**Background**

Crystal growers melt silicon in Czochralski furnaces whose graphite heater runs on low-voltage direct current. A furnace builder needs a power supply cabinet that turns three-phase mains into that current. It stands in the service area beside each furnace. We expect to build 200 a year.

**Goals**

- Feed a heater that takes 3,000 A at 60 V, continuously, and still do so with the mains 10% low.
- Show volts, amperes and power. Hold a set power, taken from the cabinet's own front or from the furnace.
- Cut the heater's power without relying on software when the door opens, the cooling water fails or leaks, something overheats, or the furnace's emergency stop is pressed.
- Works cost of at most 20,000 euros.

**Constraints**

- Mains: 3 x 380 V, 50 Hz, from a feeder good for 400 A. Three single cores of 185 mm2, up to 26 mm thick with M10 lugs, and a 95 mm2 protective conductor come from above at the front.
- Heater cables: two, water-cooled, 56 mm thick, with palms for four M12 bolts on a 50 mm square. They leave downward at the back, and each pulls down with up to 300 N.
- Cooling water: demineralised, at most 50 uS/cm and 35 C, 3 bar, up to 25 L/min, through G1 hose ends. The water circuit is tested at 7 bar.
- Size over everything: 800 mm wide, 2,150 mm deep, 1,750 mm high.
- Mass: at most 1,700 kg dry. The cabinet is set down by crane with a lifting frame whose slings hang vertically.
- Room air up to 45 C; protection IP20.

## Design

**From a 400 A feeder to 3,000 A**

The output is 180 kW. A high-frequency inverter would shrink the transformer, but needs its own mains rectifier, fast switches and filters at full power. The price aim speaks for a 50 Hz transformer and six thyristors.

A thyristor bridge puts two devices in series, each carrying 1,000 A mean. At about 1.3 V each, that is 3,000 x 2.6 = 7.8 kW of heat. I choose two opposed secondary stars in parallel. Current passes one device, each carries 1,500 / 3 = 500 A mean, and the loss halves to about 4 kW. The cost is an interphase reactor between the star points.

The star primary has 31.5 turns and each secondary 9, so 219.4 V gives about 62.7 V. A secondary carries 1,500 / √3 = 866 A. Two share each limb, so the line current is √2 x 866 x 9 / 31.5 = 350 A. With the mains 10% low, the ideal output is 1.17 x 62.7 x 0.9 = 66 V, which leaves 6 V for all drops.

**A long core in a narrow cabinet**

The three coils are 330 mm in diameter on a pitch of 345 mm, so their row is 1,020 mm long. Across an 800 mm cabinet it doesn't fit. It therefore runs front to back, with the switchgear before it and the reactor behind. The body becomes 700 x 1,650 mm.

The rectifier could go under the transformer, which would keep water below the windings. That lifts about 860 kg by some 450 mm in a narrow cabinet that hangs from a crane. I put the rectifier on top, where each phase lead only has to rise to its fuse, and accept a drip tray between them.

**Iron and copper**

The stepped limb has 225 cm2 of section. At 6.97 V a turn it works at 6.97 / (4.44 x 50 x 0.0225) = 1.40 T, or about 1.45 T allowing for the gaps between sheets.

The two secondaries of a limb are copper foils of 350 x 0.8 mm, wound together half a turn apart. Both have the same length and the same distance from the primary, so the stars share the load. They run at 866 / 280 = 3.1 A/mm2.

The reactor's two coils of 5 turns sit on one core, where their direct currents cancel. At the worst firing angle, 0.141 Vs over 10 turns and 100 cm2 of iron gives 1.41 T. Gaps of 1.5 mm leave room for some unbalance.

**Clamping a disc at 24 kN**

Each thyristor has 47 mm pole faces and sits between two nickel-plated copper blocks of 75 x 75 x 30 mm. All six cathodes share one bar of 150 x 10 mm, which is also the positive conductor: 3,000 / 1,500 = 2.0 A/mm2 in its full section.

Nested disc springs press each stack with 24 kN, through a hardened 42CrMo4 bar of 60 x 15 mm with a hole of 25 mm in its middle. Each of the two bolts pulls 12 kN, at a mean lever of 34 mm. The bar has 1,312 mm3 there, so it sees 310 MPa.

**Water above windings**

Water passes six parallel branches of two blocks each. Hoses with about 400 mm of water column separate the live blocks from the steel manifolds. At 50 uS/cm, 8 mm of bore gives 1.6 MΩ, and 60 V drives 0.04 mA.

The stainless tray lies under the water joints and holds 13 L. It has a leak sensor and a drain through the floor. An inlet valve that is closed at rest and a check valve at the outlet limit what can run out.

**Air for the coils**

I estimate 6.8 kW into the air. Six fans on the floor blow upward, and a baffle makes the air rise through and close along the coils. About 1,500 m3/h would warm by 15 K. Vent slots are 4 mm wide and those under the fans 6 mm, so no finger enters.

**Dead without software**

Leak sensor, thermostats, coil protectors, fuse switches, door interlock, stop button and flow switch form one hard-wired 24 V chain. It feeds two relays in series with the contactor's coil, and the gate pulses. The controller only reads it. The three primaries and both reactor coils have protectors that open at 155 C. The shunt's opens at 120 C, 27 K above the 93 C that it may reach.

The furnace's emergency stop opens the coil circuit directly. If the main contacts had welded, the contactor's own contact would still hold the chain in, and with it the gate pulses. So a small relay lies beside the coil, with its contact in series with that one. It drops with the stop and opens the chain. After any trip only the start button closes it again.

Mains lugs stay live behind an open door, so they have their own cover and a clear shield. The door carries three meters, the set-point knob and the local/remote switch.

**Cables in and out**

A 4 mm slit joins the three mains holes in the steel roof, so no steel ring closes round a single core. The positive pad stands 130 mm further out than the negative one, and its cable hangs clear. A cleat on an arm of 10 x 40 mm takes the cables' weight: 600 N x 133 mm / 2,667 mm3 = 30 MPa in bending. The cables hang 60 mm beside the arm's middle, which adds about 600 x 60 / (0.28 x 40 x 10²) = 32 MPa of twist.

**Saw, laser and brake at 200 a year**

This volume doesn't repay dies. The frame is sawn tube, 40 mm and wider, with 3 mm walls, welded in a jig; its M6 holes are drilled afterwards from templates, and the skin has 8 mm holes to take up the scatter. Panels are cut and folded from 1.5 and 2 mm sheet. Busbars are sawn, bent and drilled. Core strip is sheared and mitred, coils are wound on collapsible mandrels, and core and coils are varnished as one.

Breaker, contactor, thyristors, fuses, shunt, fans, valves, meters and insulators are bought.

**Order of assembly**

1. Weld, drill and coat the frame, then screw down the fans.
2. Lower the finished transformer between the two lifting beams, and slide the reactor in from behind.
3. Fit star bars, riser, shunt and tray.
4. Clamp the six stacks on their bar at the bench and pass the rectifier in from the side.
5. Add manifolds, hoses and gate boards.
6. Lower the equipped mounting plate, then fit switchgear and feeders through the door opening.
7. Fit baffles, door, panels, rear hood, roof and eyes.

**Check against the brief**

- **Output at low mains:** to be tested. I estimate 60.7 V at 3,000 A, a margin of only 1%. If it falls short, the primary must lose a turn, which adds about 2 V.
- **Feeder:** met in steady running, 350 A plus about 2 A for the auxiliaries. Whether its fuses bear the transformer's inrush, by estimate 5.5 kA peak, is to be tested.
- **Connections:** open for the mains lugs. The breaker takes palms at most 30 mm wide, and usual lugs for 185 mm2 are wider: the buyer must agree to narrow ones, or the breaker needs wider terminals. The rest is met. There are M10 pads for the three cores and an M10 stud for the protective conductor, two pads with four 14 mm holes on a 50 mm square, and two G1 threads.
- **Size:** met, 705 x 1,950 x 1,571 mm over cover screws, door handle, rear hood and eyes, against 800 x 2,150 x 1,750.
- **Mass:** estimated at 1,400 kg, to be weighed. If only two diagonal eyes pull, I expect up to about 800 kg on the front one or 700 kg on the rear one, depending on the centre of mass; each is rated for 1,200. The frame's stress in the lift is still to be worked out.
- **Water:** to be tested. I expect 18 L/min and a rise of 3.2 K; the 7 bar test isn't in the order of assembly yet, and must follow step 5.
- **45 C room:** to be tested in a heat run.
- **IP20:** to be tested with the finger, above all at the rubber curtain round the heater cables.
- **Cable pull:** the arm sees the 30 MPa of bending and 32 MPa of twist above, the hanger 600 x 50 / 700 = 43 MPa at its holes, and their steel yields at 235; the cleat's grip is to be tested.
- **Meters and set power:** the hardware is there; the controller's firmware is still to be written.
- **Shutdown:** met in the wiring but for the last point below, and still to be tested. Overheating is sensed at the six anode blocks, the three primaries, both reactor coils and the shunt. The emergency stop drops the contactor and ends the gate pulses through the chain, so welded main contacts don't defeat it while the start button is free, nor do they let the heater restart without the start button.
- **Price:** not costed; parts and labour must be added up against the 20,000 euros before release. Mains-frequency thyristors, no dies, bought switchgear and no output filter serve it.

I accept these weak spots, except the last:

- Without a filter, ripple is about 20% rms at 60 V by estimate. A furnace that needs less takes an outside choke; its builder has yet to say whether this one does.
- Into a near short circuit of about 3 mΩ the reactor can saturate, so the current limit must fold back.
- The shunt sheds 90 W and may reach about 93 C in 60 C air.
- The transformer's yoke nuts take only 30 N m, because more could bend the clamp beams.
- If the contactor has welded and someone holds the start button down, the emergency stop ends the gate pulses only when the button is let go. This stays open: a second contact of that stop must go into the 24 V chain, and the furnace builder must provide it.

design.py (build123d, millimetres) builds the pieces and their assembly, and ends with product, the parts list, where each made piece names the folder of its shop programs. Its other words: bodies: what moves as one, the first standing still; joins: how the copies of a body hold; joints: a tree, each at 0 in the pose drawn; stops: copies that meet at the end of a range; loops: pins that close a linkage; followers: pushed along until they touch; order: each copy with the way it comes from, and how far; show: about six seconds of the product at work; along: threaded on before the wire is fixed; yearly: how many are made in a year; spec: the ratings, loads, sizes and flows of such a product; drives: what moves each axis; harnesses: wires and cables with their ends, holds and runs, cut to length. Part 1 of 7:

FILE: design.py
"""Heater power supply for a crystal puller: a water-cooled double-star thyristor rectifier, 3 x 380 V to 60 V, 3000 A.

x runs across the door, y from the door's face to the back, z up from the floor.
"""

import functools
import itertools
import math

from build123d import *


# ---- Cabinet
WIDTH, DEPTH, BODY_H = 700, 1650, 1400
SKID_W, SKID_H, SKID_T = 75, 90, 5
SKID_X = 345  # outer face
SKID_HOLE, SKID_HOLE_END = 48, 90
ANCHOR_IN, ANCHOR_HOLE = 50, 18  # for M12 studs that are set in the floor beforehand
SKIN_T, DECK_T = 1.5, 2  # walls and panels; door, roof and floor
PAN = 7.5  # depth of the folded walls and panels
CORNER_GAP = 0.3  # between two flanges of a closed corner
DIMPLE = 14  # floor of a sunk screw seat
SKIN_HOLE = 8  # for M6 screws into the frame, which is drilled and tapped from templates after welding
SEAM, WAIST_Z = 4, 928  # gap between panels, and the height of the level one
TOP = SKID_H + BODY_H
FLOOR_Z, ROOF_Z = SKID_H + DECK_T, TOP - DECK_T
SKIN_TOP = ROOF_Z - 1
FRONT_Y, BACK_Y = 22, DEPTH - PAN  # faces of the frame
PANEL_Y, PANEL_EDGE = 331, 27  # front edge of the side panels; screws from an upright edge
PANEL_MID = (PANEL_Y + DEPTH) / 2
SCREW_YS = (PANEL_Y + PANEL_EDGE, PANEL_MID, DEPTH - PANEL_EDGE)
LOWER_ZS, UPPER_ZS = (128, 513, 898), (958, 1460)
LOWER_SCREWS = [(y, z) for y in SCREW_YS for z in LOWER_ZS if (y, z) != (PANEL_MID, LOWER_ZS[1])]
UPPER_SCREWS = [(y, z) for y in SCREW_YS for z in UPPER_ZS]
VENT_SLOT, VENT_H, VENT_PITCH, VENT_COUNT = 4, 45, 10, 44
VENT_OFFSET, VENT_Z, VENT_STEP, VENT_BANDS = 315, 1380, 72, 4
VENT_WEB = (19, 20)  # slots left out of the rear group
COVER_W, COVER_H, COVER_Y, COVER_ZS = 140, 110, 183, (185, 1410)
COVER_PITCH = (110, 56)
COVER_WINDOW = (85, 70)
CONE_XS, CONE_Y, CONE_D, CONE_TIP, CONE_H = (-280, -210, -140), 190, 58, 16, 52
CONE_HOLE = 40
CONE_SLIT = 4  # joins the three holes, so that no ring of steel lies round a single mains core
EARTH_ENTRY, EARTH_HOLE, EARTH_CABLE = (-280, 280), 25, 16  # flat grommet for the plant's protective conductor, 95 mm2
EYE_X, EYE_YS = 258, (400, 1540)
BOSS_D, BOSS_HOLE, BOSS_PROUD, BOSS_CHAMFER = 40, 40.5, 10, 0.5
BACK_SCREW_X = 315
ROOF_SCREW_YS = (110, 590, 1075, 1580)

# ---- Welded frame
TUBE, TUBE_WALL, TUBE_R = 40, 3, 5
DEEP_TUBE, WIDE_TUBE = 60, 100
FRAME_X = WIDTH / 2 - PAN
RAIL_X, INNER_X = FRAME_X - TUBE / 2, FRAME_X - TUBE
RAIL_Y, RAIL_L = FRONT_Y + TUBE, BACK_Y - FRONT_Y - 2 * TUBE
BED_Z, HEAD_Z = FLOOR_Z + TUBE, ROOF_Z - TUBE  # top of the bearers, underside of the top rails
PARTITION_Y = 315
PLATE_RAIL_ZS = (FLOOR_Z + TUBE / 2, 385, 702, WAIST_Z, ROOF_Z - TUBE / 2)  # the second and third carry contactor and small transformers
BACK_RAIL_ZS = (775, 1315)
LIP_T, LIP_H, LIP_X, LIP_ZS = 3, 15, 313, (121, 1459)
FRONT_ANGLE, REAR_ANGLE, ANGLE_T, ANGLE_L = 50, 60, 6, 500  # posts of the output bars
FRONT_REACH, REAR_REACH = 33, 40  # insulators from the heel of their angle
FOOT_BOSS, FOOT_BOSS_HOLE = 22, 22.5  # tapped bosses of the foot bolts in the bearers

# ---- Door
DOOR_DEEP = 18
HINGE_FLANGE = 13  # the door's rim is lower beside the hinges, and swings 2.9 clear of the right wall
METER, METER_XS, METER_Z = 80, (-115, 0, 115), 1355
METER_FRONT, METER_SKIRT = 12, 35
READINGS = ("volts", "amperes", "power")
METER_BARREL, METER_STUDS, POINTER_DROP, POINTER_L, POINTER_SWING = 63, 64, 18, 48, 76
LAMP, LAMP_PITCH, LAMP_Z, AMBER_LAMPS, LAMPS = 30, 49, 1248, 2, 7
LAMP_THREAD = 16
LAMP_XS = [(k - LAMPS // 2) * LAMP_PITCH for k in range(LAMPS)]
START_X, STOP_X, MODE_X, CONTROL_Z, SETPOINT_Z = -98, 0, 98, 1165, 1082
KNOB_TURN = 300
HANDLE_X, HANDLE_Z, LEVER_L, LEVER_OUT = -290, 806, 80, 42
LATCH_THREAD, LATCH_SCREW_DROP, SPINDLE, CAM_T, CAM_W, CAM_REACH = 19, 48, 8, 4, 18, 40
SIGN, SIGN_Z = 72, 860
RATING_W, RATING_H, RATING_T, RATING_Z = 140, 95, 0.8, 298
HINGE_X, HINGE_Y, HINGE_ZS, HINGE_T, HINGE_PIN, KNUCKLE = 341, 9, (250, 790, 1330), 12, 6, 11
HINGE_SEAT, HINGE_EYE = HINGE_PIN - 0.02, HINGE_PIN + 0.2
HINGE_WASHER, DOOR_SWING = 1.6, 105
STIFFENER_X, STIFFENER_ZS, STIFFENER, STIFFENER_WALL, STIFFENER_R = 240, (165, 1445), (20, 15), 1.5, 2.5
SEAL_W = 10
STAY_PIVOT, STAY_PIN, STAY_W, STAY_T, STAY_LUG_T, SHOULDER = (200, 12), (60, 42), 18, 3, 10, 8
STAY_Z = BED_Z + STAY_LUG_T
STAY_WASHER_T, STAY_SPRING = 0.5, (16, 8.2, 0.4, 0.1)  # DIN 2093 C 16: outside, bore, thickness, cone as fitted (0.5 free): 155 N
SHOULDER_L = STAY_T + STAY_WASHER_T + sum(STAY_SPRING[2:])

# ---- Transformer
CORE_Y, LIMB_PITCH = 880, 345
LIMB_YS = [CORE_Y + k * LIMB_PITCH for k in (-1, 0, 1)]
PACKETS = ((170, 60), (150, 99), (120, 135), (80, 162))  # strip width, stack
LIMB_W, STACK = PACKETS[0][0], PACKETS[-1][1]
YOKE_PACKETS = ((LIMB_W, PACKETS[1][1]), (140, STACK))  # wider strips make up for the holes of the studs
FOOT_W, FOOT_T, FOOT_L, FOOT_OFFSET = 100, 15, 550, 230  # the steel feet stand out beyond all copper
FOOT_NOSE = 20  # on the left, under the outer feeder's insulator
FOOT_BOLT_X, FOOT_STAGGER, FOOT_HOLE = 255, 25, 16
FOOT_YS = (CORE_Y - FOOT_OFFSET, CORE_Y + FOOT_OFFSET)
PAD_T = 3
BEAM_H, BEAM_W, BEAM_T, BEAM_L = 160, 50, 8, 960
BEAM_X = STACK / 2 + PAD_T
BEAM_Z = BED_Z + FOOT_T
YOKE_RISE = PAD_T + LIMB_W / 2  # middle of a yoke from its beam's outer flange
BLOCK_L, BLOCK_W, BLOCK_H, BLOCK_X, BLOCK_Y = 90, 35, 60, 100, 81
COIL_H = 360
COIL_Z = BEAM_Z + BEAM_H + BLOCK_H
BEAM_TOP = COIL_Z + COIL_H + BLOCK_H + BEAM_H
YOKE_ZS = (BEAM_Z + YOKE_RISE, BEAM_TOP - YOKE_RISE)
TIE_X, END_STUD_Y, YOKE_SLEEVE, YOKE_SLEEVE_WALL, SHACKLE_HOLE = 113, 450, 22, 2.5, 25
SLEEVE_HOLE, SLEEVE_PROUD, YOKE_WASHER, YOKE_WASHER_T = 22.5, 3, 56, 5  # insulation of the studs that pass through a yoke
TIE_L, YOKE_STUD_L = 530, 240
FORMER_R, PRIMARY_R, BARRIER_R = (91, 93), (101, 115), (123, 125)
INNER_PACK_R, OUTER_PACK_R = (137, 146), (156, 165)  # the secondary, inside and outside its duct
CROSSING, CROSSING_SLANT = (50, 1), 20  # a foil where it crosses that duct
COIL_DUCTS = [(a[1], b[0]) for a, b in itertools.pairwise((FORMER_R, PRIMARY_R, BARRIER_R, INNER_PACK_R, OUTER_PACK_R))]
PRIMARY_FLAT, FLAT = 2, 3  # a coil lies flat by so much along a lead
STICK_W, STICK_R, STICKS = 8, 1.5, 8
LEAD_W, LEAD_T, LEAD_CLEAR, LEAD_INSET = 50, 8, 24, 10
MAINS_W, MAINS_T, PRIMARY_TURN = 30, 5, 22
MAINS_DROP, MAINS_KNEE = 42, 152  # primary leads pass under the star leads, and turn down outside the beam
FEEDER_POST, BAR_POST, LEAD_POST = 80, 50, 70  # heights of the insulators; a fan comes out between feeders and base rail
FEEDER_Z = BEAM_Z + FEEDER_POST
LEAD_X = OUTER_PACK_R[1] - FLAT  # inner face of the rising leads
FAN_X = 207.5  # the fans' screws lie under the gap between two feeders
CORE_STRAP_W, CORE_STRAP_T, CORE_STRAP_X, CORE_STRAP_Y, CORE_STRAP_IN = 25, 0.6, 21, 100, 40
PROTECTOR, PROTECTOR_ANGLE = (5, 10, 24), 15  # thermal switch of a coil
COIL_TERMINAL_Y, COIL_TIE_YS, COIL_TIE_IN, BEAM_LUG_Z = 410, (-460, -330, -130, 15, 215, 360), 7, 40

# ---- Star bars, interphase reactor and output
STAR_BAR_W, STAR_BAR_T, STAR_BAR_X, STAR_BOLT_XS = 80, 10, 230, (225, 255)
STAR_BAR_Z = COIL_Z - LEAD_CLEAR - LEAD_T / 2  # its top
REACTOR_Y, REACTOR_STRIP, REACTOR_STACK, REACTOR_PITCH = 1510, 80, 130, 160
REACTOR_COIL_H, REACTOR_BLOCK_H, REACTOR_GAP = 210, 25, 1.5
REACTOR_FORMER, REACTOR_WINDING = (1, 5), (15, 33)  # inside and outside, from the limb
REACTOR_STICK_PITCH = (56, 80)
REACTOR_SWITCH_X = 50  # thermal switch of a reactor coil, beside the block above it
RUNNER_W, RUNNER_T = 50, 10
CHANNEL_W, CHANNEL_T, CHANNEL_L = 40, 6, 340  # clamps of the reactor's yokes
CHANNEL_Y, CHANNEL_Z = REACTOR_STACK / 2 + PAD_T, BEAM_Z + RUNNER_T
CHANNEL_STUD_X, CHANNEL_STUD_L, CHANNEL_BOLT_Y, CHANNEL_ROD_L, CHANNEL_PAD_L = 150, 180, 92, 300, 280
REACTOR_COIL_Z = CHANNEL_Z + REACTOR_STRIP + REACTOR_BLOCK_H
REACTOR_Z = REACTOR_COIL_Z + REACTOR_COIL_H / 2
REACTOR_LIMB_L = REACTOR_COIL_H + 2 * REACTOR_BLOCK_H + REACTOR_STRIP  # between the middles of the yokes
TAIL_W, TAIL_T, TAIL_LANE, TAIL_KNEE = 60, 10, 32, 195  # leads of the reactor
TAP_BOW_X, TAP_BOW_H = 230, 55
BUS_W, BUS_T, LAP, LAP_PITCH = 150, 10, 100, 50
RISER_Z, RISER_FOOT, RISER_BOLT_X, RISER_HOLE = 625, 35, 17, 17.5
SHUNT_L, SHUNT_W, SHUNT_T = 300, 120, 50
LEAF_L, LEAF_T, LEAVES = 70, 4, 15
MINUS_Z, PLUS_Z = 900, 1150
TERMINAL_X = BUS_T / 2  # left face of both terminals
RISER_X = TERMINAL_X + BUS_T + SHUNT_T
SHUNT_LOW_Z = MINUS_Z - SHUNT_L + LAP
SHUNT_SWITCH_Z = MINUS_Z + (LAP - SHUNT_L - LEAF_L) / 2 - 5  # top of the shunt's thermal switch, on its lower block
PAD_YS, PAD_HOLE = {"Plus": 1840, "Minus": 1710}, 14  # the plus cable hangs clear behind the minus pad
POLE_ZS = {"Plus": PLUS_Z, "Minus": MINUS_Z}
CATHODE_Y, FRONT_POST_Y, REAR_POST_Y, POST_PITCH = 338, 353, 1600, 90
HOOD_W, HOOD_H, HOOD_DEEP, HOOD_FLANGE, BOARD_T = 160, 700, 250, 25, 8
BOARD_PLAY = 4  # round the bars and the arm, where they pass the terminal board
HOOD_SEAL_W, HOOD_SEAL_T = 18, 2
HOOD_X, HOOD_Z, HOOD_PITCH = 35, 915, (188, 640)
BACK_WINDOW, BACK_WINDOW_Z, BACK_WINDOW_R = (130, 500), 990, 5
HEATER_CABLE, HEATER_CABLE_X = 56, 48  # the two water-cooled cables, which hang from the right faces of the pads
HEATER_CLEAT_L, HEATER_CLEAT_W, HEATER_CLEAT_BOLTS = 210, 45, (-18, 18)
HEATER_CLEAT_Z = 610  # leaves 227 under the minus cable's palm for its barrel, hose clamps and water nipple
ARM_T, ARM_END, HANGER_W = 10, 40, 60  # arm and hanger that carry the cleat; the arm's end from the cleat's middle
CURTAIN_W, CURTAIN_DEEP, CURTAIN_T, CURTAIN_SLIT = 150, 235, 2, 2

# ---- Air baffle
BAFFLE_Z, BAFFLE_T, BAFFLE_R = 430, 5, 6  # underside, thickness, inside corners
BAFFLE_XS, BAFFLE_GAP, BAFFLE_PLAY, BAFFLE_LAP, BAFFLE_LIP = (80, 346), 10, 2, 40, 18
TIE_SLOT, DRAIN_NOTCH = 16, 70
BAFFLE_BOLT_XS = (200, 275)
LEDGE_T, LEDGE_PITCH, LEDGE_SCREWS = 4, 380, 4

# ---- Thyristor stacks and water
STACK_STAGGER = 110  # from a limb to its two stacks, along y
COOLER, COOLER_T, PORT_Y = 75, 30, 20
COOLER_CROSS_Z, THERMOSTAT_Z, SNUBBER_Z = -22, 0, 21
PORT_TAPPED, PLUG_TAPPED, COOLER_TAPPED, COOLER_DRILLED, PIN_DEEP = 10, 10, 6.5, 8, 4
DISC_D, DISC_POLE, DISC_H, DISC_PIN = 75, 47, 26, 3.5
DISC_TAB_R, DISC_TAB_ZS = 46, (5, 13)  # auxiliary cathode and gate
COOLER_XS = (BUS_T / 2, BUS_T / 2 + COOLER_T + DISC_H)
LINK_X, LINK_W, LINK_T = COOLER_XS[1] + COOLER_T, 60, 8
CUP_D, CUP_H, CUP_SPIGOT_L, CUP_SOCKET = 40, 12, 7.5, 5
CUP_PIN_L, CUP_PIN_HOLE, CUP_PIN_DEEP = 10, 3.6, 7  # the pin that centres link, cup and button on the anode block
THRUST_D, THRUST_H, THRUST_SPIGOT_L, STEM_D, STEM_L, STEM_HOLE = 55, 9, 4, 24.8, 30, 25
CLAMP_SPRING = (50, 25.4, 3, 0.27)  # DIN 2093 A 50: outside, bore, thickness, cone as fitted (1.1 free): 12 kN
SPRING_PACK = 2 * (2 * CLAMP_SPRING[2] + CLAMP_SPRING[3])  # two nested pairs, bore to bore; their rims bear on button and bar
SOCKET, SPIGOT, EDGE_BREAK = 10, 10.08, 0.5  # a light press keeps cup and button in place until the clamp is tight
THRUST_X = LINK_X + LINK_T + CUP_H
SPRING_X = THRUST_X + THRUST_H + SPRING_PACK
CLAMP_L, CLAMP_W, CLAMP_YOKE_T, CLAMP_PITCH, SPRING_W, SPRING_T = 130, 40, 20, 100, 60, 15
BOLT_SLEEVE, BOLT_SLEEVE_WALL, BOLT_SLEEVE_PLAY = 16, 1.5, 0.5
FUSE, FUSE_L = 74, LEAD_X - LINK_X - LINK_T
FUSE_SWITCH, FUSE_TABS = (30, 16, 18), 14
G18, G14, G1 = 9.73, 13.16, 33.25  # ISO 228 pipe threads
FITTING_H, FITTING_BORE, HOSE_IN, HOSE_D, HOSE_BORE, LOOP_R = 28, 6, 21, 14, 8, 40
BARB, BARB_L, CLIP_W, CLIP_IN = 0.4, 5, 7, 5  # a barb is so much thicker than the hose's bore; a clip lies so far from the hose's end
MANIFOLD_X, MANIFOLD_YS, MANIFOLD_WALL, MANIFOLD_R = 48, (410, 1355), 5, 7
CARRIER_T, CARRIER_ACCESS, CARRIER_YS = 20, 12, (LIMB_YS[0], LIMB_YS[2])
MANIFOLD_Z = HEAD_Z - CARRIER_T - TUBE / 2
STRAP_T, STRAP_X, STRAP_BOLT_X = 5, 140, 85
SPIGOT_L, VALVE_L, PIPE_IN, PORT_DEEP, PORT_HOLE = 20, 100, 18, 20, 60
PIPE_D, PIPE_BORE, PIPE_FLATS, PIPE_RELIEF, PIPE_CHAMFER = 45, 25, 41, (30, 2, 6), 1.7  # relief: root, from, to
WATER_PORT_L, CAP_T = 165, 4
GASKET, GASKET_GAP = (30, 24, 2), 1.6  # flat seal of a G1 union, and what the nut squeezes it to
NECK_D, NECK_BORE, COLLAR_T, UNION_FLATS, UNION_L, CHECK_VALVE_L = 27, 20, 3, 38, 13, 55
PORT_CLAMP_L, PORT_CLAMP_T, PORT_CLAMP_GAP, PORT_CLAMP_BOLT_X = 160, 25, 4, 12
GATE_RAIL_T, GATE_RAIL_ZS, GATE_Z = 6, (1275, 1416), 1320
GATE_LOOM_Z, GATE_TIE_Y, TIE_HOLE = 1408, 47, 5.5
GATE_BOARD, GATE_HOLES = (100, 70), (90, 60)
TRAY_W, TRAY_YS, TRAY_H, TRAY_LIFT, TRAY_STUD_Y, TRAY_STUD_L = 290, (374, 1560), 40, 50, 400, 70
DRAIN, DRAIN_HOLE, DRAIN_D, DRAIN_BORE, DRAIN_L = (120, 1381), 34, 30, 24, 880
NIPPLE_D, NIPPLE_L, NIPPLE_WALL, NIPPLE_PROUD = 25, 35, 1.5, 3

# ---- Switchgear bay
PLATE_W, PLATE_T, PLATE_ZS = 590, 3, (100, 1480)
PLATE_Y = PARTITION_Y - PLATE_T
PLATE_SCREW_XS = (-270, -105, 228)  # the first row leaves out the notch and the breaker
PLATE_SCREWS = [(x, z) for x in PLATE_SCREW_XS for z in PLATE_RAIL_ZS if x != PLATE_SCREW_XS[0] or z not in (PLATE_RAIL_ZS[0], WAIST_Z)]
POLE_X, POLE_PITCH, POLE_OUT = -230, 45, 37
POLE_XS = [POLE_X + k * POLE_PITCH for k in (1, 0, -1)]
BREAKER_W, BREAKER_H, BREAKER_D, BREAKER_Z, BREAKER_PAD, BREAKER_HOLES = 140, 255, 110, 980, 113.5, (45, 180)
CONTACTOR_W, CONTACTOR_H, CONTACTOR_D, CONTACTOR_Z, CONTACTOR_PAD, CONTACTOR_HOLES = 160, 225, 225, 520, 98.5, (45, 205)
POLE_PAD_T, POLE_NUT, POLE_NUT_T = 4, 17, 8
TOGGLE_SINK, TOGGLE_SWING, TOGGLE_WINDOW = 18, 40, (40, 60)
PHASE_BARRIER_T, PHASE_BARRIER_H, PHASE_BARRIER_IN = 3, 70, 6
LINE_COVER_T, LINE_COVER_H, LINE_COVER_LAP, LINE_COVER_HOLE, LINE_COVER_OUT = 1.5, 95, 34, 30, 52
CT_ZS, CT_PINS, CT_PIN_OUT = (705, 655, 705), 16, 35
TAP_Z = 780  # where the auxiliary supplies leave the mains links
TAP_FUSE_W, TAP_FUSE_YS, TAP_FUSE_H = 20, (8, 30), 50
CT_LOOM_Z, TAP_LOOM_Z = 765, 845
SURGE_TAP_Z = 250  # where the surge arrester's fuses sit on the feeders
SURGE_FUSE_W, SURGE_FUSE_YS, SURGE_FUSE_H = 26, (8, 73), 40
MAINS_CABLE = 26  # the plant's single cores, 185 mm2, are 22 to 26 thick; they take narrow-palm breaker lugs M10, at most 30 wide
CLEAT_L, CLEAT_W, CLEAT_T, CLEAT_GAP, CLEAT_Z = 200, 28, 25, 5, 1395
CLEAT_BRACKET_L, CLEAT_BRACKET_LEG = 100, 40
NOTCH_X, NOTCH_Z, COMB_ZS, COMB_T, COMB_SCREW_Z = -160, 255, (140, 290), 5, 275
SHIELD_T, SHIELD_OUT, SHIELD_W, SHIELD_FOOT = 2, 116, 170, 24
SHIELD_X = POLE_X + SHIELD_W / 2
SHIELD_GATE, SURGE_GATE, SHIELD_GATE_H = 11, 20, 85  # slots for the wires; the 12 mm test finger doesn't enter the upper shield's
CABLE_SLOT, CABLE_SLOT_XS, CABLE_SLOT_OUT = 30, (-277, -223, -170), 85
SHIELD_ZS = ((160, CONTACTOR_Z - 85), (CONTACTOR_Z + 85, BREAKER_Z + 290))
SHIELD_SCREWS = [(SHIELD_X + 15, z) for low, high in SHIELD_ZS for z in (low + 40, high - 18)]
DIN_X, DIN_L, DIN_ZS, DIN_PITCH = 55, 290, (970, 455), 250
DIN_H, DIN_LIP = 7.5, 5.5  # height of the rail; how far a device reaches behind its face
FURNACE_WAYS, FAN_WAYS, STOP_WAYS, SLICE, MODULE = 9, 2, 2, 6.2, 17.8
DUCT_W, DUCT_DEEP, DUCT_SLOT, SLOT_PITCH = 40, 60, 8, 20
DUCT_X, DUCT_L, DUCT_ZS, DUCT_PITCH = 70, 340, (350, 560, 845, 1100), 280
TRUNK_X, TRUNK_Z, TRUNK_L, TRUNK_PITCH = 262, 725, 790, 600
CONTROL_BOARD, CONTROL_HOLES, CONTROL_AT = (260, 170), (124, 79), (40, 1250)
AUX_AT, AUX_HOLES, SYNC_AT, SYNC_HOLES = (-10, 702), (120, 130), (160, 702), (90, 80)
AUX_H, SYNC_H, STRIP_H, STRIP_W, STRIP_PITCH = 120, 90, 15, 44, 8
EARTH_AT, EARTH_L, EARTH_W, EARTH_T, EARTH_PITCH, EARTH_LIFT = (60, 250), 250, 30, 5, 220, 15
EARTH_WAY_XS, MAIN_EARTH_X = (-10, 20, 50, 80), -60  # the last two ways are for the screens of the furnace's cables
GROMMETS = {"left gates": (-140, GATE_LOOM_Z), "right gates": (150, GATE_LOOM_Z), "sensors": (221, 1250), "fans": (262, 270), "earth": (102, 187)}
GROMMET_HOLE, GLAND_HOLE, GLAND_H = 32, 20.5, 22
FURNACE_GLANDS = ((0, 250), (50, 250))  # for the furnace's control cable and its emergency-stop loop
PLANT_STUD, FRAME_STUDS = (-RAIL_X, PARTITION_Y, 1320), [(RAIL_X, y, FLOOR_Z + DEEP_TUBE) for y in (150, 225)]
SILL_STUD, DOOR_STUD = (275, FRONT_Y + TUBE / 2, BED_Z), (STIFFENER_X, DECK_T + STIFFENER[1], 330)
STUD_FLANGE, LUG_T, MAIN_LUG_T = 2, 1, 4
STANDOFF_H = 10

# ---- What holds the wiring
BRIDGE_W, BRIDGE_T, BRIDGE_L, BRIDGE_SPAN, BRIDGE_H = 10, 2, 50, 24, 14
MOUNT, MOUNT_H = 25, 6
FAN_TAB, FAN_TAB_YS = 58, (52, 60)
SENSE_FUSE_AT, SENSE_FUSE_TABS, SENSE_FUSE_H = (1610, 1025), (34, 20), 16
SOCKET_L, VALVE_SOCKET, FLOW_SOCKET = 12, (-57, 20), (60, 15)  # M12 sockets: from the pipe's axis, and from the middle of its length

# ---- Boards and their pluggable terminals (x, y, turn, pitch, nets from pin 1)
PCB_T, PCB_R, FINE, COARSE = 1.6, 2, 3.81, 5.08
PHASES = "UVW"
LAMP_JOBS = ("READY", "RUN", "OVERLOAD", "OVERHEAT", "WATER", "FUSE", "PHASE")
RELAY_JOBS = ("MAIN", "FANS", "READY", "RUN", "FAULT")
TRIP_RELAY = len(RELAY_JOBS) + 1  # the trip chain alone works this one
HOLD_RELAY = TRIP_RELAY + 1  # lies beside the contactor's coil, behind the furnace's emergency stop
GATE_PLUG_XS = (-24, 24, -62, 62, -100, 100)  # in the order of the stacks
GATE_SOCKETS = {
    "J1": (0, 27, 180, FINE, ["+24V", "GND", "FIRE", "GND", "HOT_A", "HOT_B", "FUSE_A", "FUSE_B", "SCREEN"]),
    "J2": (-30, -25, 0, COARSE, ["GATE", "GATE_K"]),
    "J3": (-8, -25, 0, COARSE, ["CATHODE", None, "ANODE"]),
    "J4": (-42, 16, 270, FINE, ["HOT_A", "HOT_B"]),
    "J5": (42, 16, 90, FINE, ["FUSE_A", "FUSE_B"]),
}
# The trip chain, all in series: +24V, leak sensor, DRY, six thermostats, HOT_OK, six protectors of coils, reactor and shunt, COIL_OK, six fuse switches, FUSE_OK,
# door interlock, stop, PERMIT, start or the contactor's own contact with that of K7, START, flow switch, FLOW, which feeds K1, K6 and the gate pulses.
HOT_LOOP, FUSE_LOOP = ([feed, *(f"{loop}{k}" for k in range(1, 6)), f"{loop}_OK"] for feed, loop in (("DRY", "HOT"), ("COIL_OK", "FUSE")))
CONTROL_SOCKETS = {  # SCREEN takes the cables' drain wires to the mounting plate, by the board's plated holes and standoffs
    **{f"J{k + 1}": (x, 72, 0, FINE, ["+24V", "GND", f"FIRE{k + 1}", "GND", *HOT_LOOP[k:k + 2], *FUSE_LOOP[k:k + 2], "SCREEN"]) for k, x in enumerate(GATE_PLUG_XS)},
    "J7": (-111, -72, 0, COARSE, ["+24V_IN", "GND"]),
    "J8": (-85, -72, 0, COARSE, [net for phase in PHASES for net in (f"CT_{phase}", "GND")]),
    "J9": (-56, -72, 0, FINE, [*(f"SYNC_{phase}" for phase in PHASES), "GND", "SCREEN"]),
    "J10": (-20, -72, 0, FINE, [*(f"K_{job}" for job in RELAY_JOBS), "FLOW", "GND", "+24V", "PERMIT", "START", "+24V", "CLOSED"]),
    "J11": (18, -72, 0, FINE, ["REMOTE_SET", "MONITOR", "GND", "+24V", "REMOTE_RUN", "SCREEN"]),
    "J12": (48, -72, 0, FINE, [*(f"H_{job}" for job in LAMP_JOBS), "+24V"]),
    "J13": (92, -72, 0, FINE, [*(f"P_{reads.upper()}" for reads in READINGS), "GND", "POT_TOP", "POT", "GND", "SCREEN", "+24V", "MODE", "PERMIT", "START", "FUSE_OK"]),
    "J14": (118, -56, 90, FINE, ["DRY", "VALVE"]),
    "J15": (118, -42, 90, FINE, ["START", "FLOW"]),
    "J16": (118, -27, 90, FINE, ["+24V", "DRY", "GND"]),
    "J17": (118, -12, 90, FINE, ["HOT_OK", "COIL_OK"]),
    "J18": (118, 16, 90, FINE, ["SCREEN", None, None, "SHUNT_P", "SHUNT_N"]),
    "J19": (118, 48, 90, COARSE, ["OUT_N", "OUT_P"]),
}

# ---- Standard parts
CLEAR = {3: 3.4, 4: 4.5, 5: 5.5, 6: 6.6, 8: 9, 10: 11, 12: 13.5, 16: 17.5}
PITCH = {3: 0.5, 4: 0.7, 5: 0.8, 6: 1, 8: 1.25, 10: 1.5, 12: 1.75, 16: 2, 20: 2.5, G18: 0.907, G14: 1.337, G1: 2.309}
CORE = {3: 2.5, 4: 3.3, 5: 4.2, 6: 5, 8: 6.8, 10: 8.5, 12: 10.2, 20: 17.5, G18: 8.8, G14: 11.8, G1: 30.75}  # tapping drills
PAN_HEAD = {3: (5.6, 2.4), 4: (8, 3.1), 5: (9.5, 3.7), 6: (12, 4.6)}  # ISO 7045: diameter, height
FLANGE_HEAD = {5: (8, 5.4, 11.8), 6: (10, 6.6, 14.2), 8: (13, 8.1, 18), 10: (15, 9.2, 22.3), 12: (16, 11.5, 26.6)}  # DIN 6921: flats, height, flange
FLANGE_NUT = {6: (10, 6, 14.2), 8: (13, 8, 17.9), 10: (15, 10, 21.8), 12: (18, 12, 26), 16: (24, 16, 34.5)}  # DIN 6923
CAP_HEAD = {6: (10, 5), 10: (16, 8), 12: (18, 10)}  # ISO 4762: diameter, key
SPRING_WASHER = {10: (23, 2.5), 12: (29, 3)}  # DIN 6796, pressed flat
LARGE_WASHER, TOOTH_WASHER = (50, 17, 3), (11, 6.4, 0.7)  # ISO 7093 M16 and DIN 6798 A M6: outside, bore, thickness
CLINCH = {4: (5.4, 7.9, 2), 6: (8.7, 11, 4)}  # shank, body, height
BONDED_SEAL = (42.8, 33.9, 3.4)  # G1: outside, bore, thickness

# ---- Eye bolt, DIN 580 M20
EYE_BOLT_D = 20  # thread, major diameter
EYE_BOLT_PITCH = 2.5  # thread pitch
EYE_BOLT_L = 30  # thread length below the collar
EYE_BOLT_COLLAR = 40  # collar diameter
EYE_BOLT_E = 14  # collar height
EYE_BOLT_OUTER = 72  # ring, outer diameter
EYE_BOLT_INNER = 40  # ring, inner diameter
EYE_BOLT_H = 71  # from the seat to the ring's top

# ---- Fan
FAN_YS = [CORE_Y + 372 * k for k in (-1, 0, 1)]  # between the bearers
FAN_D = 172  # diameter of the frame
FAN_S = 150  # frame across its flats
FAN_T = 51  # depth of the frame
FAN_P = 162  # pitch of the two screw holes
FAN_HOLE = 4.3  # screw hole
FAN_FL = 5  # thickness of each of the two flanges
FAN_BORE = 145  # air duct's inner diameter
FAN_HUB = 72  # rotor hub's diameter
FAN_BLADES = 5  # blades
FAN_ARMS = 3  # struts that hold the motor
FAN_ARM = 5  # depth of the struts
FAN_WIRE = 1.7  # lead's outer diameter
GUARD_L, GUARD_W, GUARD_DEEP = 534, 190, 20  # pan under each pair of fans, between the skids
GUARD_SLOT, GUARD_PITCH, GUARD_COUNT = (70, 6), (10, 80), (50, 2)  # ISO 13857 asks 10 behind slots of 6; the blades are 24 behind

# ---- Push buttons
BUTTON_BEZEL = 29.5  # bezel diameter
BUTTON_BEZEL_H = 11  # bezel height
BUTTON_THREAD = 22  # barrel thread, major diameter
BUTTON_BUTTON = 22.5  # button diameter
BUTTON_RAISE = 6  # button's top above the bezel
BUTTON_TRAVEL = 4  # button travel
BUTTON_PANEL = 2  # panel thickness for which the nut is drawn
BUTTON_BLOCKS = [-10, 10]  # x of each contact block's middle
BUTTON_BLOCK_L = 40  # contact block length, along y
BUTTON_DEPTH = 52  # depth behind the panel's front

# ---- Mode selector
SELECTOR_REACH = 14  # handle's length from the axis to its pointer end
SELECTOR_BEZEL = 30  # bezel diameter
SELECTOR_RIM = 9  # bezel height above the panel
SELECTOR_FACE = 23  # diameter of the turning part in the bezel
SELECTOR_TALL = 25  # highest point above the panel
SELECTOR_DRAWN = 45
SELECTOR_PANEL = 2  # panel thickness that the nut is drawn for
SELECTOR_LOCK = 14  # screw that locks the contact carrier, behind the panel's front
SELECTOR_DEPTH = 45  # depth behind the panel's front, without wires

# ---- Set-point potentiometer
POT_D = 24  # body diameter
POT_DEPTH = 10  # body depth behind the panel
POT_BUSH = 8  # bush thread, major diameter
POT_BUSH_L = 8  # bush length from the panel's back
POT_SHAFT = 6  # shaft diameter
POT_LEN = 20  # shaft's end from the panel's back
POT_NUT = 11  # nut across flats
POT_PANEL = 2  # panel thickness for which the nut is drawn
POT_TAB_Y = 11.5  # locating tab, from the shaft's axis along x
POT_LUG = 7.5  # lug spacing
POT_REACH = 22  # lug ends from the shaft's axis

# ---- Set-point knob
KNOB_D = 30  # diameter
KNOB_H = 18  # height
KNOB_SHAFT = 6  # shaft diameter
KNOB_DEPTH = 15  # how far the shaft enters, from the underside
KNOB_NUT = 16  # diameter of the hollow that covers the shaft's nut
KNOB_NUT_H = 3  # depth of that hollow
KNOB_SCREW = 4  # set screw's thread diameter
KNOB_KEY = 2  # hexagon key for the set screw
KNOB_SCREW_Z = 6.5  # height of the set screw over the underside
KNOB_TEETH = 72  # grooves of the knurl

# ---- Door interlock
INTERLOCK_X, INTERLOCK_Y = -200, 72  # middle of its holes
INTERLOCK_W = 31  # width
INTERLOCK_DEEP = 30  # depth
INTERLOCK_BODY = 36  # body behind the holes
INTERLOCK_HEAD = 42  # body and head before the holes
INTERLOCK_PITCH = 20  # holes apart
INTERLOCK_HOLE = 4.3  # screw hole
INTERLOCK_GLAND = 20  # cable entry thread, x 1.5
INTERLOCK_MOUTH = (18, 7)  # slot for the key
INTERLOCK_PIN, INTERLOCK_PIN_L = 6, 16  # plunger that the key works
INTERLOCK_TRAVEL, INTERLOCK_PRESS = 8, 5  # the contacts are shut over the last 6 of the travel: it is set 3 from opening and 3 from the bottom
KEY_W, KEY_T, KEY_IN = 12, 2, 22  # the key's tongue, and how far it enters
KEY_FOOT, KEY_PITCH, KEY_PLAY = (38, 16), 26, 2  # its oblong holes let it be set so much up or down
KEY_LUG = (40, 20, 8)
BRACKET_W, BRACKET_YS, BRACKET_PITCH, BRACKET_PLAY = 80, (26, 82), 56, 6  # its slots let the switch be set so much in or out

X, Y, Z = Vector(1, 0, 0), Vector(0, 1, 0), Vector(0, 0, 1)
UP = (Align.CENTER, Align.CENTER, Align.MIN)
CUT = Mode.SUBTRACT
BOTH = (-1, 1)
ALONG_Y = Plane((0, 0, 0), x_dir=X, z_dir=Y)


# ======== Features that many pieces share


def at(point, way=Z, across=None):
    """A place whose z points along way and whose x along across."""
    return Location(Plane(point, x_dir=across or (Y if abs(way.X) > 0.5 else X), z_dir=way))


def corners(pitch, u=0, v=0):
    return [(u + a * pitch[0] / 2, v + b * pitch[1] / 2) for a in BOTH for b in BOTH]


def block(x0, x1, y0, y1, z0, z1, mode=Mode.ADD):
    with Locations(((x0 + x1) / 2, (y0 + y1) / 2, (z0 + z1) / 2)):
        Box(abs(x1 - x0), abs(y1 - y0), abs(z1 - z0), mode=mode)


def boss(d, z0, z1, points=((0, 0),), mode=Mode.ADD):
    with Locations(*[(x, y, min(z0, z1)) for x, y in points]):
        Cylinder(d / 2, abs(z1 - z0), align=UP, mode=mode)


def drill(d, points, way, depth, mode=CUT):
    with Locations(*[at(point, way) for point in points]):
        Cylinder(d / 2, depth, align=UP, mode=mode)


def tapped(d, points, way, depth, drilled):
    drill(CORE[d], points, way, drilled)
    drill(d, points, way, depth)


def hexagon(flats, z0, z1, mode=Mode.ADD):
    with BuildSketch(Plane.XY.offset(z0)) as outline:
        RegularPolygon(flats / 2, 6, major_radius=False)
    extrude(outline.sketch, amount=z1 - z0, mode=mode)


def slab(w, h, r, z0, z1, points=((0, 0),), mode=Mode.ADD, plane=Plane.XY):
    """A rectangle with round corners, from z0 to z1 along the plane's normal."""
    with BuildSketch(plane.offset(z0)) as outline:
        with Locations(*points):
            RectangleRounded(w, h, r)
    extrude(outline.sketch, amount=z1 - z0, mode=mode)


def box_tube(plane, w, h, length, wall=TUBE_WALL, r=TUBE_R):
    with BuildSketch(plane) as section:
        RectangleRounded(w, h, r)
        RectangleRounded(w - 2 * wall, h - 2 * wall, r - wall, mode=CUT)
    extrude(section.sketch, amount=length)


def bent_strip(plane, path, width, t):
    """Strip bent along the middle line path, with an inside radius of one thickness."""
    with BuildSketch(plane) as edge_on:
        with BuildLine():
            FilletPolyline(*path, radius=1.5 * t)
        trace(line_width=t)
    extrude(edge_on.sketch, amount=width / 2, both=True)


def pan(w, h, deep, t, closed=False):
    """A sheet on z = 0 with four edges folded up; the corners are notched, or closed above their relief."""
    for plane, span, length in ((Plane.XZ, w, h), (Plane.YZ, h, w)):
        half = (span - t) / 2
        bent_strip(plane, [(-half, deep), (-half, t / 2), (half, t / 2), (half, deep)], length - 5 * t, t)
    if closed:
        between = w / 2 - t - CORNER_GAP
        for s in BOTH:
            block(s * w / 2, s * (w / 2 - t), -h / 2, h / 2, 2.5 * t, deep)
            block(-between, between, s * h / 2, s * (h / 2 - t), 2.5 * t, deep)


def dimples(points):
    """Embossed screw seats, which bear on the frame."""
    rise = PAN - SKIN_T
    for z, mode in ((SKIN_T, Mode.ADD), (0, CUT)):
        with Locations(*[(u, v, z) for u, v in points]):
            Cone(DIMPLE / 2 + rise, DIMPLE / 2, rise, align=UP, mode=mode)
    boss(SKIN_HOLE, 0, PAN, points, CUT)


def sleeve(d, bore, length):
    with BuildPart() as part:
        boss(d, 0, length)
        boss(bore, 0, length, mode=CUT)
    return part.part


def disc_spring(d, bore, t, cone):
    """Drawn as it is pressed; its inner edge lies on z = 0."""
    with BuildPart() as spring:
        with BuildSketch(Plane.XZ):
            Polygon((bore / 2, 0), (d / 2, cone), (d / 2, cone + t), (bore / 2, t), align=None)
        revolve(axis=Axis.Z)
    return spring.part


def cleat_jaw(length, w, cable, seats, bolts):
    """One of two; shut, they leave CLEAT_GAP less than the cable."""
    with BuildPart() as jaw:
        slab(length, w, 3, 0, CLEAT_T, [(0, w / 2)])
        boss(cable, 0, CLEAT_T, [(u, -CLEAT_GAP / 2) for u in seats], CUT)
        drill(CLEAR[8], [(u, 0, CLEAT_T / 2) for u in bolts], Y, w)
    return jaw.part


def on_door(x, z, out=0):
    return at((x, -out, z), -Y)


def on_plate(x, z, out=0):
    return at((x, PLATE_Y - out, z), -Y)


# ======== Base and frame

FRAME_L, FRAME_MID = BACK_Y - FRONT_Y, (BACK_Y + FRONT_Y) / 2
SKID_L = FRAME_L - 2 * SKID_T
BOSS_L = TOP + BOSS_PROUD - HEAD_Z - TUBE_WALL
BEARER_YS = (*FOOT_YS, REACTOR_Y)
FOOT_BOLTS = [(s * FOOT_BOLT_X, y + FOOT_STAGGER) for y in BEARER_YS for s in BOTH]
FANS = [(s * FAN_X, y) for y in FAN_YS for s in BOTH]
FAN_SCREWS = [(x, y + s * FAN_P / 2) for x, y in FANS for s in BOTH]
BRACKET_Z = HEAD_Z - PLATE_T
BRACKET_BOLTS = [(s * BRACKET_PITCH / 2, FRONT_Y + TUBE / 2) for s in BOTH]
INTERLOCK_SCREWS = [(s * INTERLOCK_PITCH / 2, INTERLOCK_Y) for s in BOTH]
KEY_Y, KEY_Z, KEY_TIP_Y = DECK_T + KEY_LUG[2], BRACKET_Z - INTERLOCK_DEEP / 2, INTERLOCK_Y - INTERLOCK_HEAD + KEY_IN
KEY_SCREWS = [(s * KEY_PITCH / 2, 0) for s in BOTH]


def make_right_skid():
    """Folded channel, open inward; a lifting bar passes through the round holes. The anchors' nuts are reached between the skids' ends."""
    half = SKID_T / 2
    with BuildPart() as skid:
        bent_strip(Plane.XZ, [(-SKID_W, half), (-half, half), (-half, SKID_H - half), (-SKID_W, SKID_H - half)], SKID_L, SKID_T)
        drill(SKID_HOLE, [(0, s * (SKID_L / 2 - SKID_HOLE_END), SKID_H / 2) for s in BOTH], -X, SKID_T)
        boss(ANCHOR_HOLE, 0, SKID_T, [(-ANCHOR_IN, s * (SKID_L / 2 - SKID_HOLE_END)) for s in BOTH], CUT)
    return skid.part


def make_left_skid():
    return mirror(make_right_skid(), Plane.YZ)


def make_skid_cap():
    with BuildPart() as cap:
        slab(SKID_W, SKID_H, 3, 0, SKID_T)
    return cap.part


def make_floor():
    with BuildPart() as floor:
        block(-SKID_X, SKID_X, FRONT_Y, BACK_Y, 0, DECK_T)
        boss(FAN_BORE, 0, DECK_T, FANS, CUT)
        boss(CLINCH[4][0], 0, DECK_T, FAN_SCREWS, CUT)
        boss(DRAIN_HOLE, 0, DECK_T, [DRAIN], CUT)
        boss(GLAND_HOLE, 0, DECK_T, FURNACE_GLANDS, CUT)
    return floor.part


def make_fan_guard():
    """Finger-safe inlet of two fans, stitch welded under the floor."""
    with BuildPart() as guard:
        pan(GUARD_L, GUARD_W, GUARD_DEEP, DECK_T)
        with BuildSketch():
            with GridLocations(*GUARD_PITCH, *GUARD_COUNT):
                SlotOverall(*GUARD_SLOT, rotation=90)
        extrude(amount=DECK_T, mode=CUT)
    return guard.part


def make_front_post():
    with BuildPart() as post:
        box_tube(Plane.XY, TUBE, TUBE, ROOF_Z - FLOOR_Z)
    return post.part


def make_right_rear_post():
    heights = [z - FLOOR_Z for z in LOWER_ZS + UPPER_ZS]
    with BuildPart() as post:
        box_tube(Plane.XY, TUBE, TUBE, ROOF_Z - FLOOR_Z)
        drill(6, [(TUBE / 2, SCREW_YS[2] - BACK_Y + TUBE / 2, z) for z in heights], -X, TUBE_WALL)
        drill(6, [(BACK_SCREW_X - RAIL_X, TUBE / 2, z) for z in heights], -Y, TUBE_WALL)
    return post.part


def make_left_rear_post():
    return mirror(make_right_rear_post(), Plane.YZ)


def make_base_rail():
    """Like the other side members it is tapped through both walls, and serves on either side."""
    with BuildPart() as rail:
        box_tube(ALONG_Y, TUBE, DEEP_TUBE, RAIL_L)
        drill(6, [(TUBE / 2, y - RAIL_Y, LOWER_ZS[0] - FLOOR_Z - DEEP_TUBE / 2) for y in SCREW_YS[:2]], -X, TUBE)
    return rail.part


def make_top_rail():
    with BuildPart() as rail:
        box_tube(ALONG_Y, TUBE, TUBE, RAIL_L)
        drill(6, [(TUBE / 2, y - RAIL_Y, UPPER_ZS[1] - HEAD_Z - TUBE / 2) for y in SCREW_YS[:2]], -X, TUBE)
        drill(6, [(0, y - RAIL_Y, TUBE / 2) for y in ROOF_SCREW_YS], -Z, TUBE_WALL)
        drill(6, [(0, y - RAIL_Y, -TUBE / 2) for y in CARRIER_YS], Z, TUBE_WALL)
    return rail.part


def make_mid_post():
    foot = FLOOR_Z + DEEP_TUBE
    with BuildPart() as post:
        box_tube(Plane.XY, TUBE, DEEP_TUBE, HEAD_Z - foot)
        drill(6, [(TUBE / 2, SCREW_YS[0] - PARTITION_Y - DEEP_TUBE / 2, z - foot) for z in (*LOWER_ZS[1:], UPPER_ZS[0])], -X, TUBE)
    return post.part


def make_waist_rail():
    start = PARTITION_Y + DEEP_TUBE
    with BuildPart() as rail:
        box_tube(ALONG_Y, TUBE, WIDE_TUBE, BACK_Y - TUBE - start)
        drill(6, [(TUBE / 2, PANEL_MID - start, z - WAIST_Z) for z in (LOWER_ZS[2], UPPER_ZS[0])], -X, TUBE)
    return rail.part


ACROSS = Plane.YZ.offset(-INNER_X)


def make_cross_rail():
    with BuildPart() as rail:
        box_tube(ACROSS, TUBE, TUBE, 2 * INNER_X)
    return rail.part


def make_header():
    with BuildPart() as header:
        box_tube(ACROSS, TUBE, TUBE, 2 * INNER_X)
        drill(6, [(INTERLOCK_X + u, 0, -TUBE / 2) for u, _ in BRACKET_BOLTS], Z, TUBE_WALL)
    return header.part


def make_interlock_bracket():
    """The switch is set on these slots with the door latched, which takes up the scatter of the welds and the door's bow on its seal."""
    with BuildPart() as bracket:
        with BuildSketch():
            with Locations((0, sum(BRACKET_YS) / 2)):
                RectangleRounded(BRACKET_W, BRACKET_YS[1] - BRACKET_YS[0], 4)
            with Locations(*BRACKET_BOLTS):
                SlotCenterToCenter(2 * BRACKET_PLAY, CLEAR[6], rotation=90, mode=CUT)
        extrude(amount=PLATE_T)
        boss(4, 0, PLATE_T, INTERLOCK_SCREWS, CUT)
    return bracket.part


def make_plate_rail():
    with BuildPart() as rail:
        box_tube(ACROSS, TUBE, TUBE, 2 * INNER_X)
        drill(6, [(x, -TUBE / 2, 0) for x in PLATE_SCREW_XS], Y, TUBE_WALL)
    return rail.part


def make_bearer():
    bolts = [(s * FOOT_BOLT_X, FOOT_STAGGER) for s in BOTH]
    with BuildPart() as bearer:
        box_tube(ACROSS, WIDE_TUBE, TUBE, 2 * INNER_X)
        boss(FOOT_BOSS_HOLE, 0, TUBE / 2, bolts, CUT)
    return bearer.part


def make_foot_boss():
    """Tapped M12. It stands on the bearer's lower wall, is welded into the upper one and dressed flush."""
    return sleeve(FOOT_BOSS, 12, TUBE - TUBE_WALL)


def make_lifting_beam():
    with BuildPart() as beam:
        box_tube(ACROSS, DEEP_TUBE, TUBE, 2 * INNER_X)
        drill(BOSS_HOLE, [(s * EYE_X, 0, TUBE / 2) for s in BOTH], -Z, TUBE_WALL)
    return beam.part


def make_rear_lifting_beam():
    with BuildPart() as beam:
        add(make_lifting_beam())
        drill(6, [(s * PORT_CLAMP_BOLT_X, 0, -TUBE / 2) for s in BOTH], Z, TUBE_WALL)
    return beam.part


def make_eye_boss():
    """Stands on the beam's lower wall and is welded round where it leaves the upper one; seat for DIN 580 M20."""
    with BuildPart() as part:
        boss(BOSS_D, 0, BOSS_L)
        chamfer(part.edges().filter_by(GeomType.CIRCLE), BOSS_CHAMFER)
        Hole(EYE_BOLT_D / 2)
    return part.part

def make_upright_lip():
    with BuildPart() as lip:
        Box(LIP_T, LIP_H, LIP_ZS[1] - LIP_ZS[0] + LIP_T)
    return lip.part


def make_level_lip():
    with BuildPart() as lip:
        Box(2 * LIP_X - LIP_T, LIP_H, LIP_T)
    return lip.part


def bar_post(angle, gauge, through, heights):
    with BuildPart() as post:
        block(0, ANGLE_T, 0, angle, 0, ANGLE_L)
        block(0, angle, 0, ANGLE_T, 0, ANGLE_L)
        drill(CLEAR[10], [gauge + Z * (z + s * POST_PITCH / 2) for z in heights for s in BOTH], through, ANGLE_T)
    return post.part


def make_front_bar_post():
    return bar_post(FRONT_ANGLE, X * FRONT_REACH, Y, [PLUS_Z - WAIST_Z - TUBE / 2])


def make_rear_bar_post():
    foot = BACK_RAIL_ZS[0] + TUBE / 2
    with BuildPart() as post:
        add(bar_post(REAR_ANGLE, Y * REAR_REACH, X, [z - foot for z in (MINUS_Z, PLUS_Z)]))
        drill(4, [(0, REAR_POST_Y + REAR_REACH - SENSE_FUSE_AT[0], SENSE_FUSE_AT[1] - foot)], X, ANGLE_T)
    return post.part


HEATER_CLEAT_Y = sum(PAD_YS.values()) / 2
HANGER_X = HEATER_CABLE_X - HEATER_CLEAT_W - ARM_T  # its left face
ARM_X = HANGER_X - ARM_T


def make_cable_arm():
    """Takes the weight and pull of the heater cables to the frame."""
    with BuildPart() as arm:
        block(0, ARM_T, BACK_Y - HEATER_CLEAT_Y, ARM_END, -TUBE / 2, TUBE / 2)
        drill(8, [(0, y, 0) for y in HEATER_CLEAT_BOLTS], X, ARM_T)
    return arm.part


def make_cleat_hanger():
    """Bolted to the arm once back panel and terminal board are on."""
    drop = BACK_RAIL_ZS[0] - HEATER_CLEAT_Z
    with BuildPart() as hanger:
        block(0, ARM_T, -HANGER_W / 2, HANGER_W / 2, -TUBE / 2, drop + TUBE / 2)
        drill(CLEAR[8], [(0, y, z) for y in HEATER_CLEAT_BOLTS for z in (0, drop)], X, ARM_T)
    return hanger.part


def make_hinge_leaf():
    """A hook that reaches the pin from the side, so that the door's edge can swing round behind it."""
    with BuildPart() as leaf:
        with BuildSketch():
            Polygon((-22, -4), (0, -4), (0, 4), (-14, 4), (-14, FRONT_Y - HINGE_Y), (-22, FRONT_Y - HINGE_Y), align=None)
            Circle(KNUCKLE / 2)
        extrude(amount=-HINGE_T)
        Hole(HINGE_SEAT / 2)
    return leaf.part


BRIDGE_HALF = [(BRIDGE_L / 2, BRIDGE_T / 2), (BRIDGE_SPAN / 2, BRIDGE_T / 2), (BRIDGE_SPAN / 2, BRIDGE_H - BRIDGE_T / 2)]
BRIDGE_PATH = [(s * x, z) for s in BOTH for x, z in BRIDGE_HALF[::-s]]


def make_tie_bridge():
    with BuildPart() as bridge:
        bent_strip(Plane.XZ, BRIDGE_PATH, BRIDGE_W, BRIDGE_T)
    return bridge.part


# ======== Skin. Walls and panels lie with their outer face on z = 0; y is up in the cabinet.

WALL_W, WALL_MID = PANEL_Y - SEAM / 2 - FRONT_Y, (PANEL_Y - SEAM / 2 + FRONT_Y) / 2
SKIN_H, SKIN_MID = SKIN_TOP - FLOOR_Z, (SKIN_TOP + FLOOR_Z) / 2
LOWER_H, LOWER_MID = WAIST_Z - SEAM / 2 - FLOOR_Z, (WAIST_Z - SEAM / 2 + FLOOR_Z) / 2
UPPER_H, UPPER_MID = SKIN_TOP - WAIST_Z - SEAM / 2, (SKIN_TOP + WAIST_Z + SEAM / 2) / 2
VENT_SLOTS = [
    (group * VENT_OFFSET + (k - (VENT_COUNT - 1) / 2) * VENT_PITCH, VENT_Z - band * VENT_STEP - UPPER_MID)
    for group in BOTH
    for band in range(VENT_BANDS)
    for k in range(VENT_COUNT)
    if group < 0 or k not in VENT_WEB
]
COVER_SCREWS = [point for z in COVER_ZS for point in corners(COVER_PITCH, COVER_Y, z)]
BACK_SCREWS = [(s * BACK_SCREW_X, z) for s in BOTH for z in LOWER_ZS + UPPER_ZS]
LOWER_SEATS = [(y - PANEL_MID, z - LOWER_MID) for y, z in LOWER_SCREWS]
UPPER_SEATS = [(y - PANEL_MID, z - UPPER_MID) for y, z in UPPER_SCREWS]
BACK_SEATS = [(x, z - SKIN_MID) for x, z in BACK_SCREWS]
ROOF_SCREWS = [(s * RAIL_X, y) for s in BOTH for y in ROOF_SCREW_YS]
EYES = [(s * EYE_X, y) for y in EYE_YS for s in BOTH]
HOOD_END = HOOD_H / 2 + 1.5 * SKIN_T  # inner face of its top and bottom
PAD_OUTS = [y - DEPTH - BOARD_T for y in PAD_YS.values()]


def make_right_wall():
    with BuildPart() as wall:
        pan(WALL_W, SKIN_H, PAN, SKIN_T)
    return wall.part


def make_left_wall():
    with BuildPart() as wall:
        pan(WALL_W, SKIN_H, PAN, SKIN_T)
        slab(*COVER_WINDOW, 6, 0, SKIN_T, [(COVER_Y - WALL_MID, z - SKIN_MID) for z in COVER_ZS], CUT)
        boss(CLINCH[4][0], 0, SKIN_T, [(y - WALL_MID, z - SKIN_MID) for y, z in COVER_SCREWS], CUT)
    return wall.part


def make_entry_cover():
    with BuildPart() as cover:
        slab(COVER_W, COVER_H, 8, 0, DECK_T)
        boss(CLEAR[4], 0, DECK_T, corners(COVER_PITCH), CUT)
    return cover.part


def make_lower_panel():
    with BuildPart() as panel:
        pan(DEPTH - PANEL_Y, LOWER_H, PAN, SKIN_T)
        dimples(LOWER_SEATS)
    return panel.part


@functools.cache
def make_left_vent_panel():
    with BuildPart() as slot:
        with BuildSketch():
            SlotOverall(VENT_H, VENT_SLOT, rotation=90)
        extrude(amount=2 * SKIN_T, both=True)
    with BuildPart() as panel:
        pan(DEPTH - PANEL_Y, UPPER_H, PAN, SKIN_T)
        dimples(UPPER_SEATS)
        with Locations(*VENT_SLOTS):
            add(slot.part, mode=CUT)
    return panel.part


def make_right_vent_panel():
    return mirror(make_left_vent_panel(), Plane.YZ)


def make_back_panel():
    with BuildPart() as panel:
        pan(2 * FRAME_X - SEAM, SKIN_H, PAN, SKIN_T)
        dimples(BACK_SEATS)
        slab(*BACK_WINDOW, BACK_WINDOW_R, 0, SKIN_T, [(HOOD_X, BACK_WINDOW_Z - SKIN_MID)], CUT)
        boss(CLINCH[6][0], 0, SKIN_T, corners(HOOD_PITCH, HOOD_X, HOOD_Z - SKIN_MID), CUT)
        boss(PORT_HOLE, 0, SKIN_T, [(s * MANIFOLD_X, MANIFOLD_Z - SKIN_MID) for s in BOTH], CUT)
    return panel.part
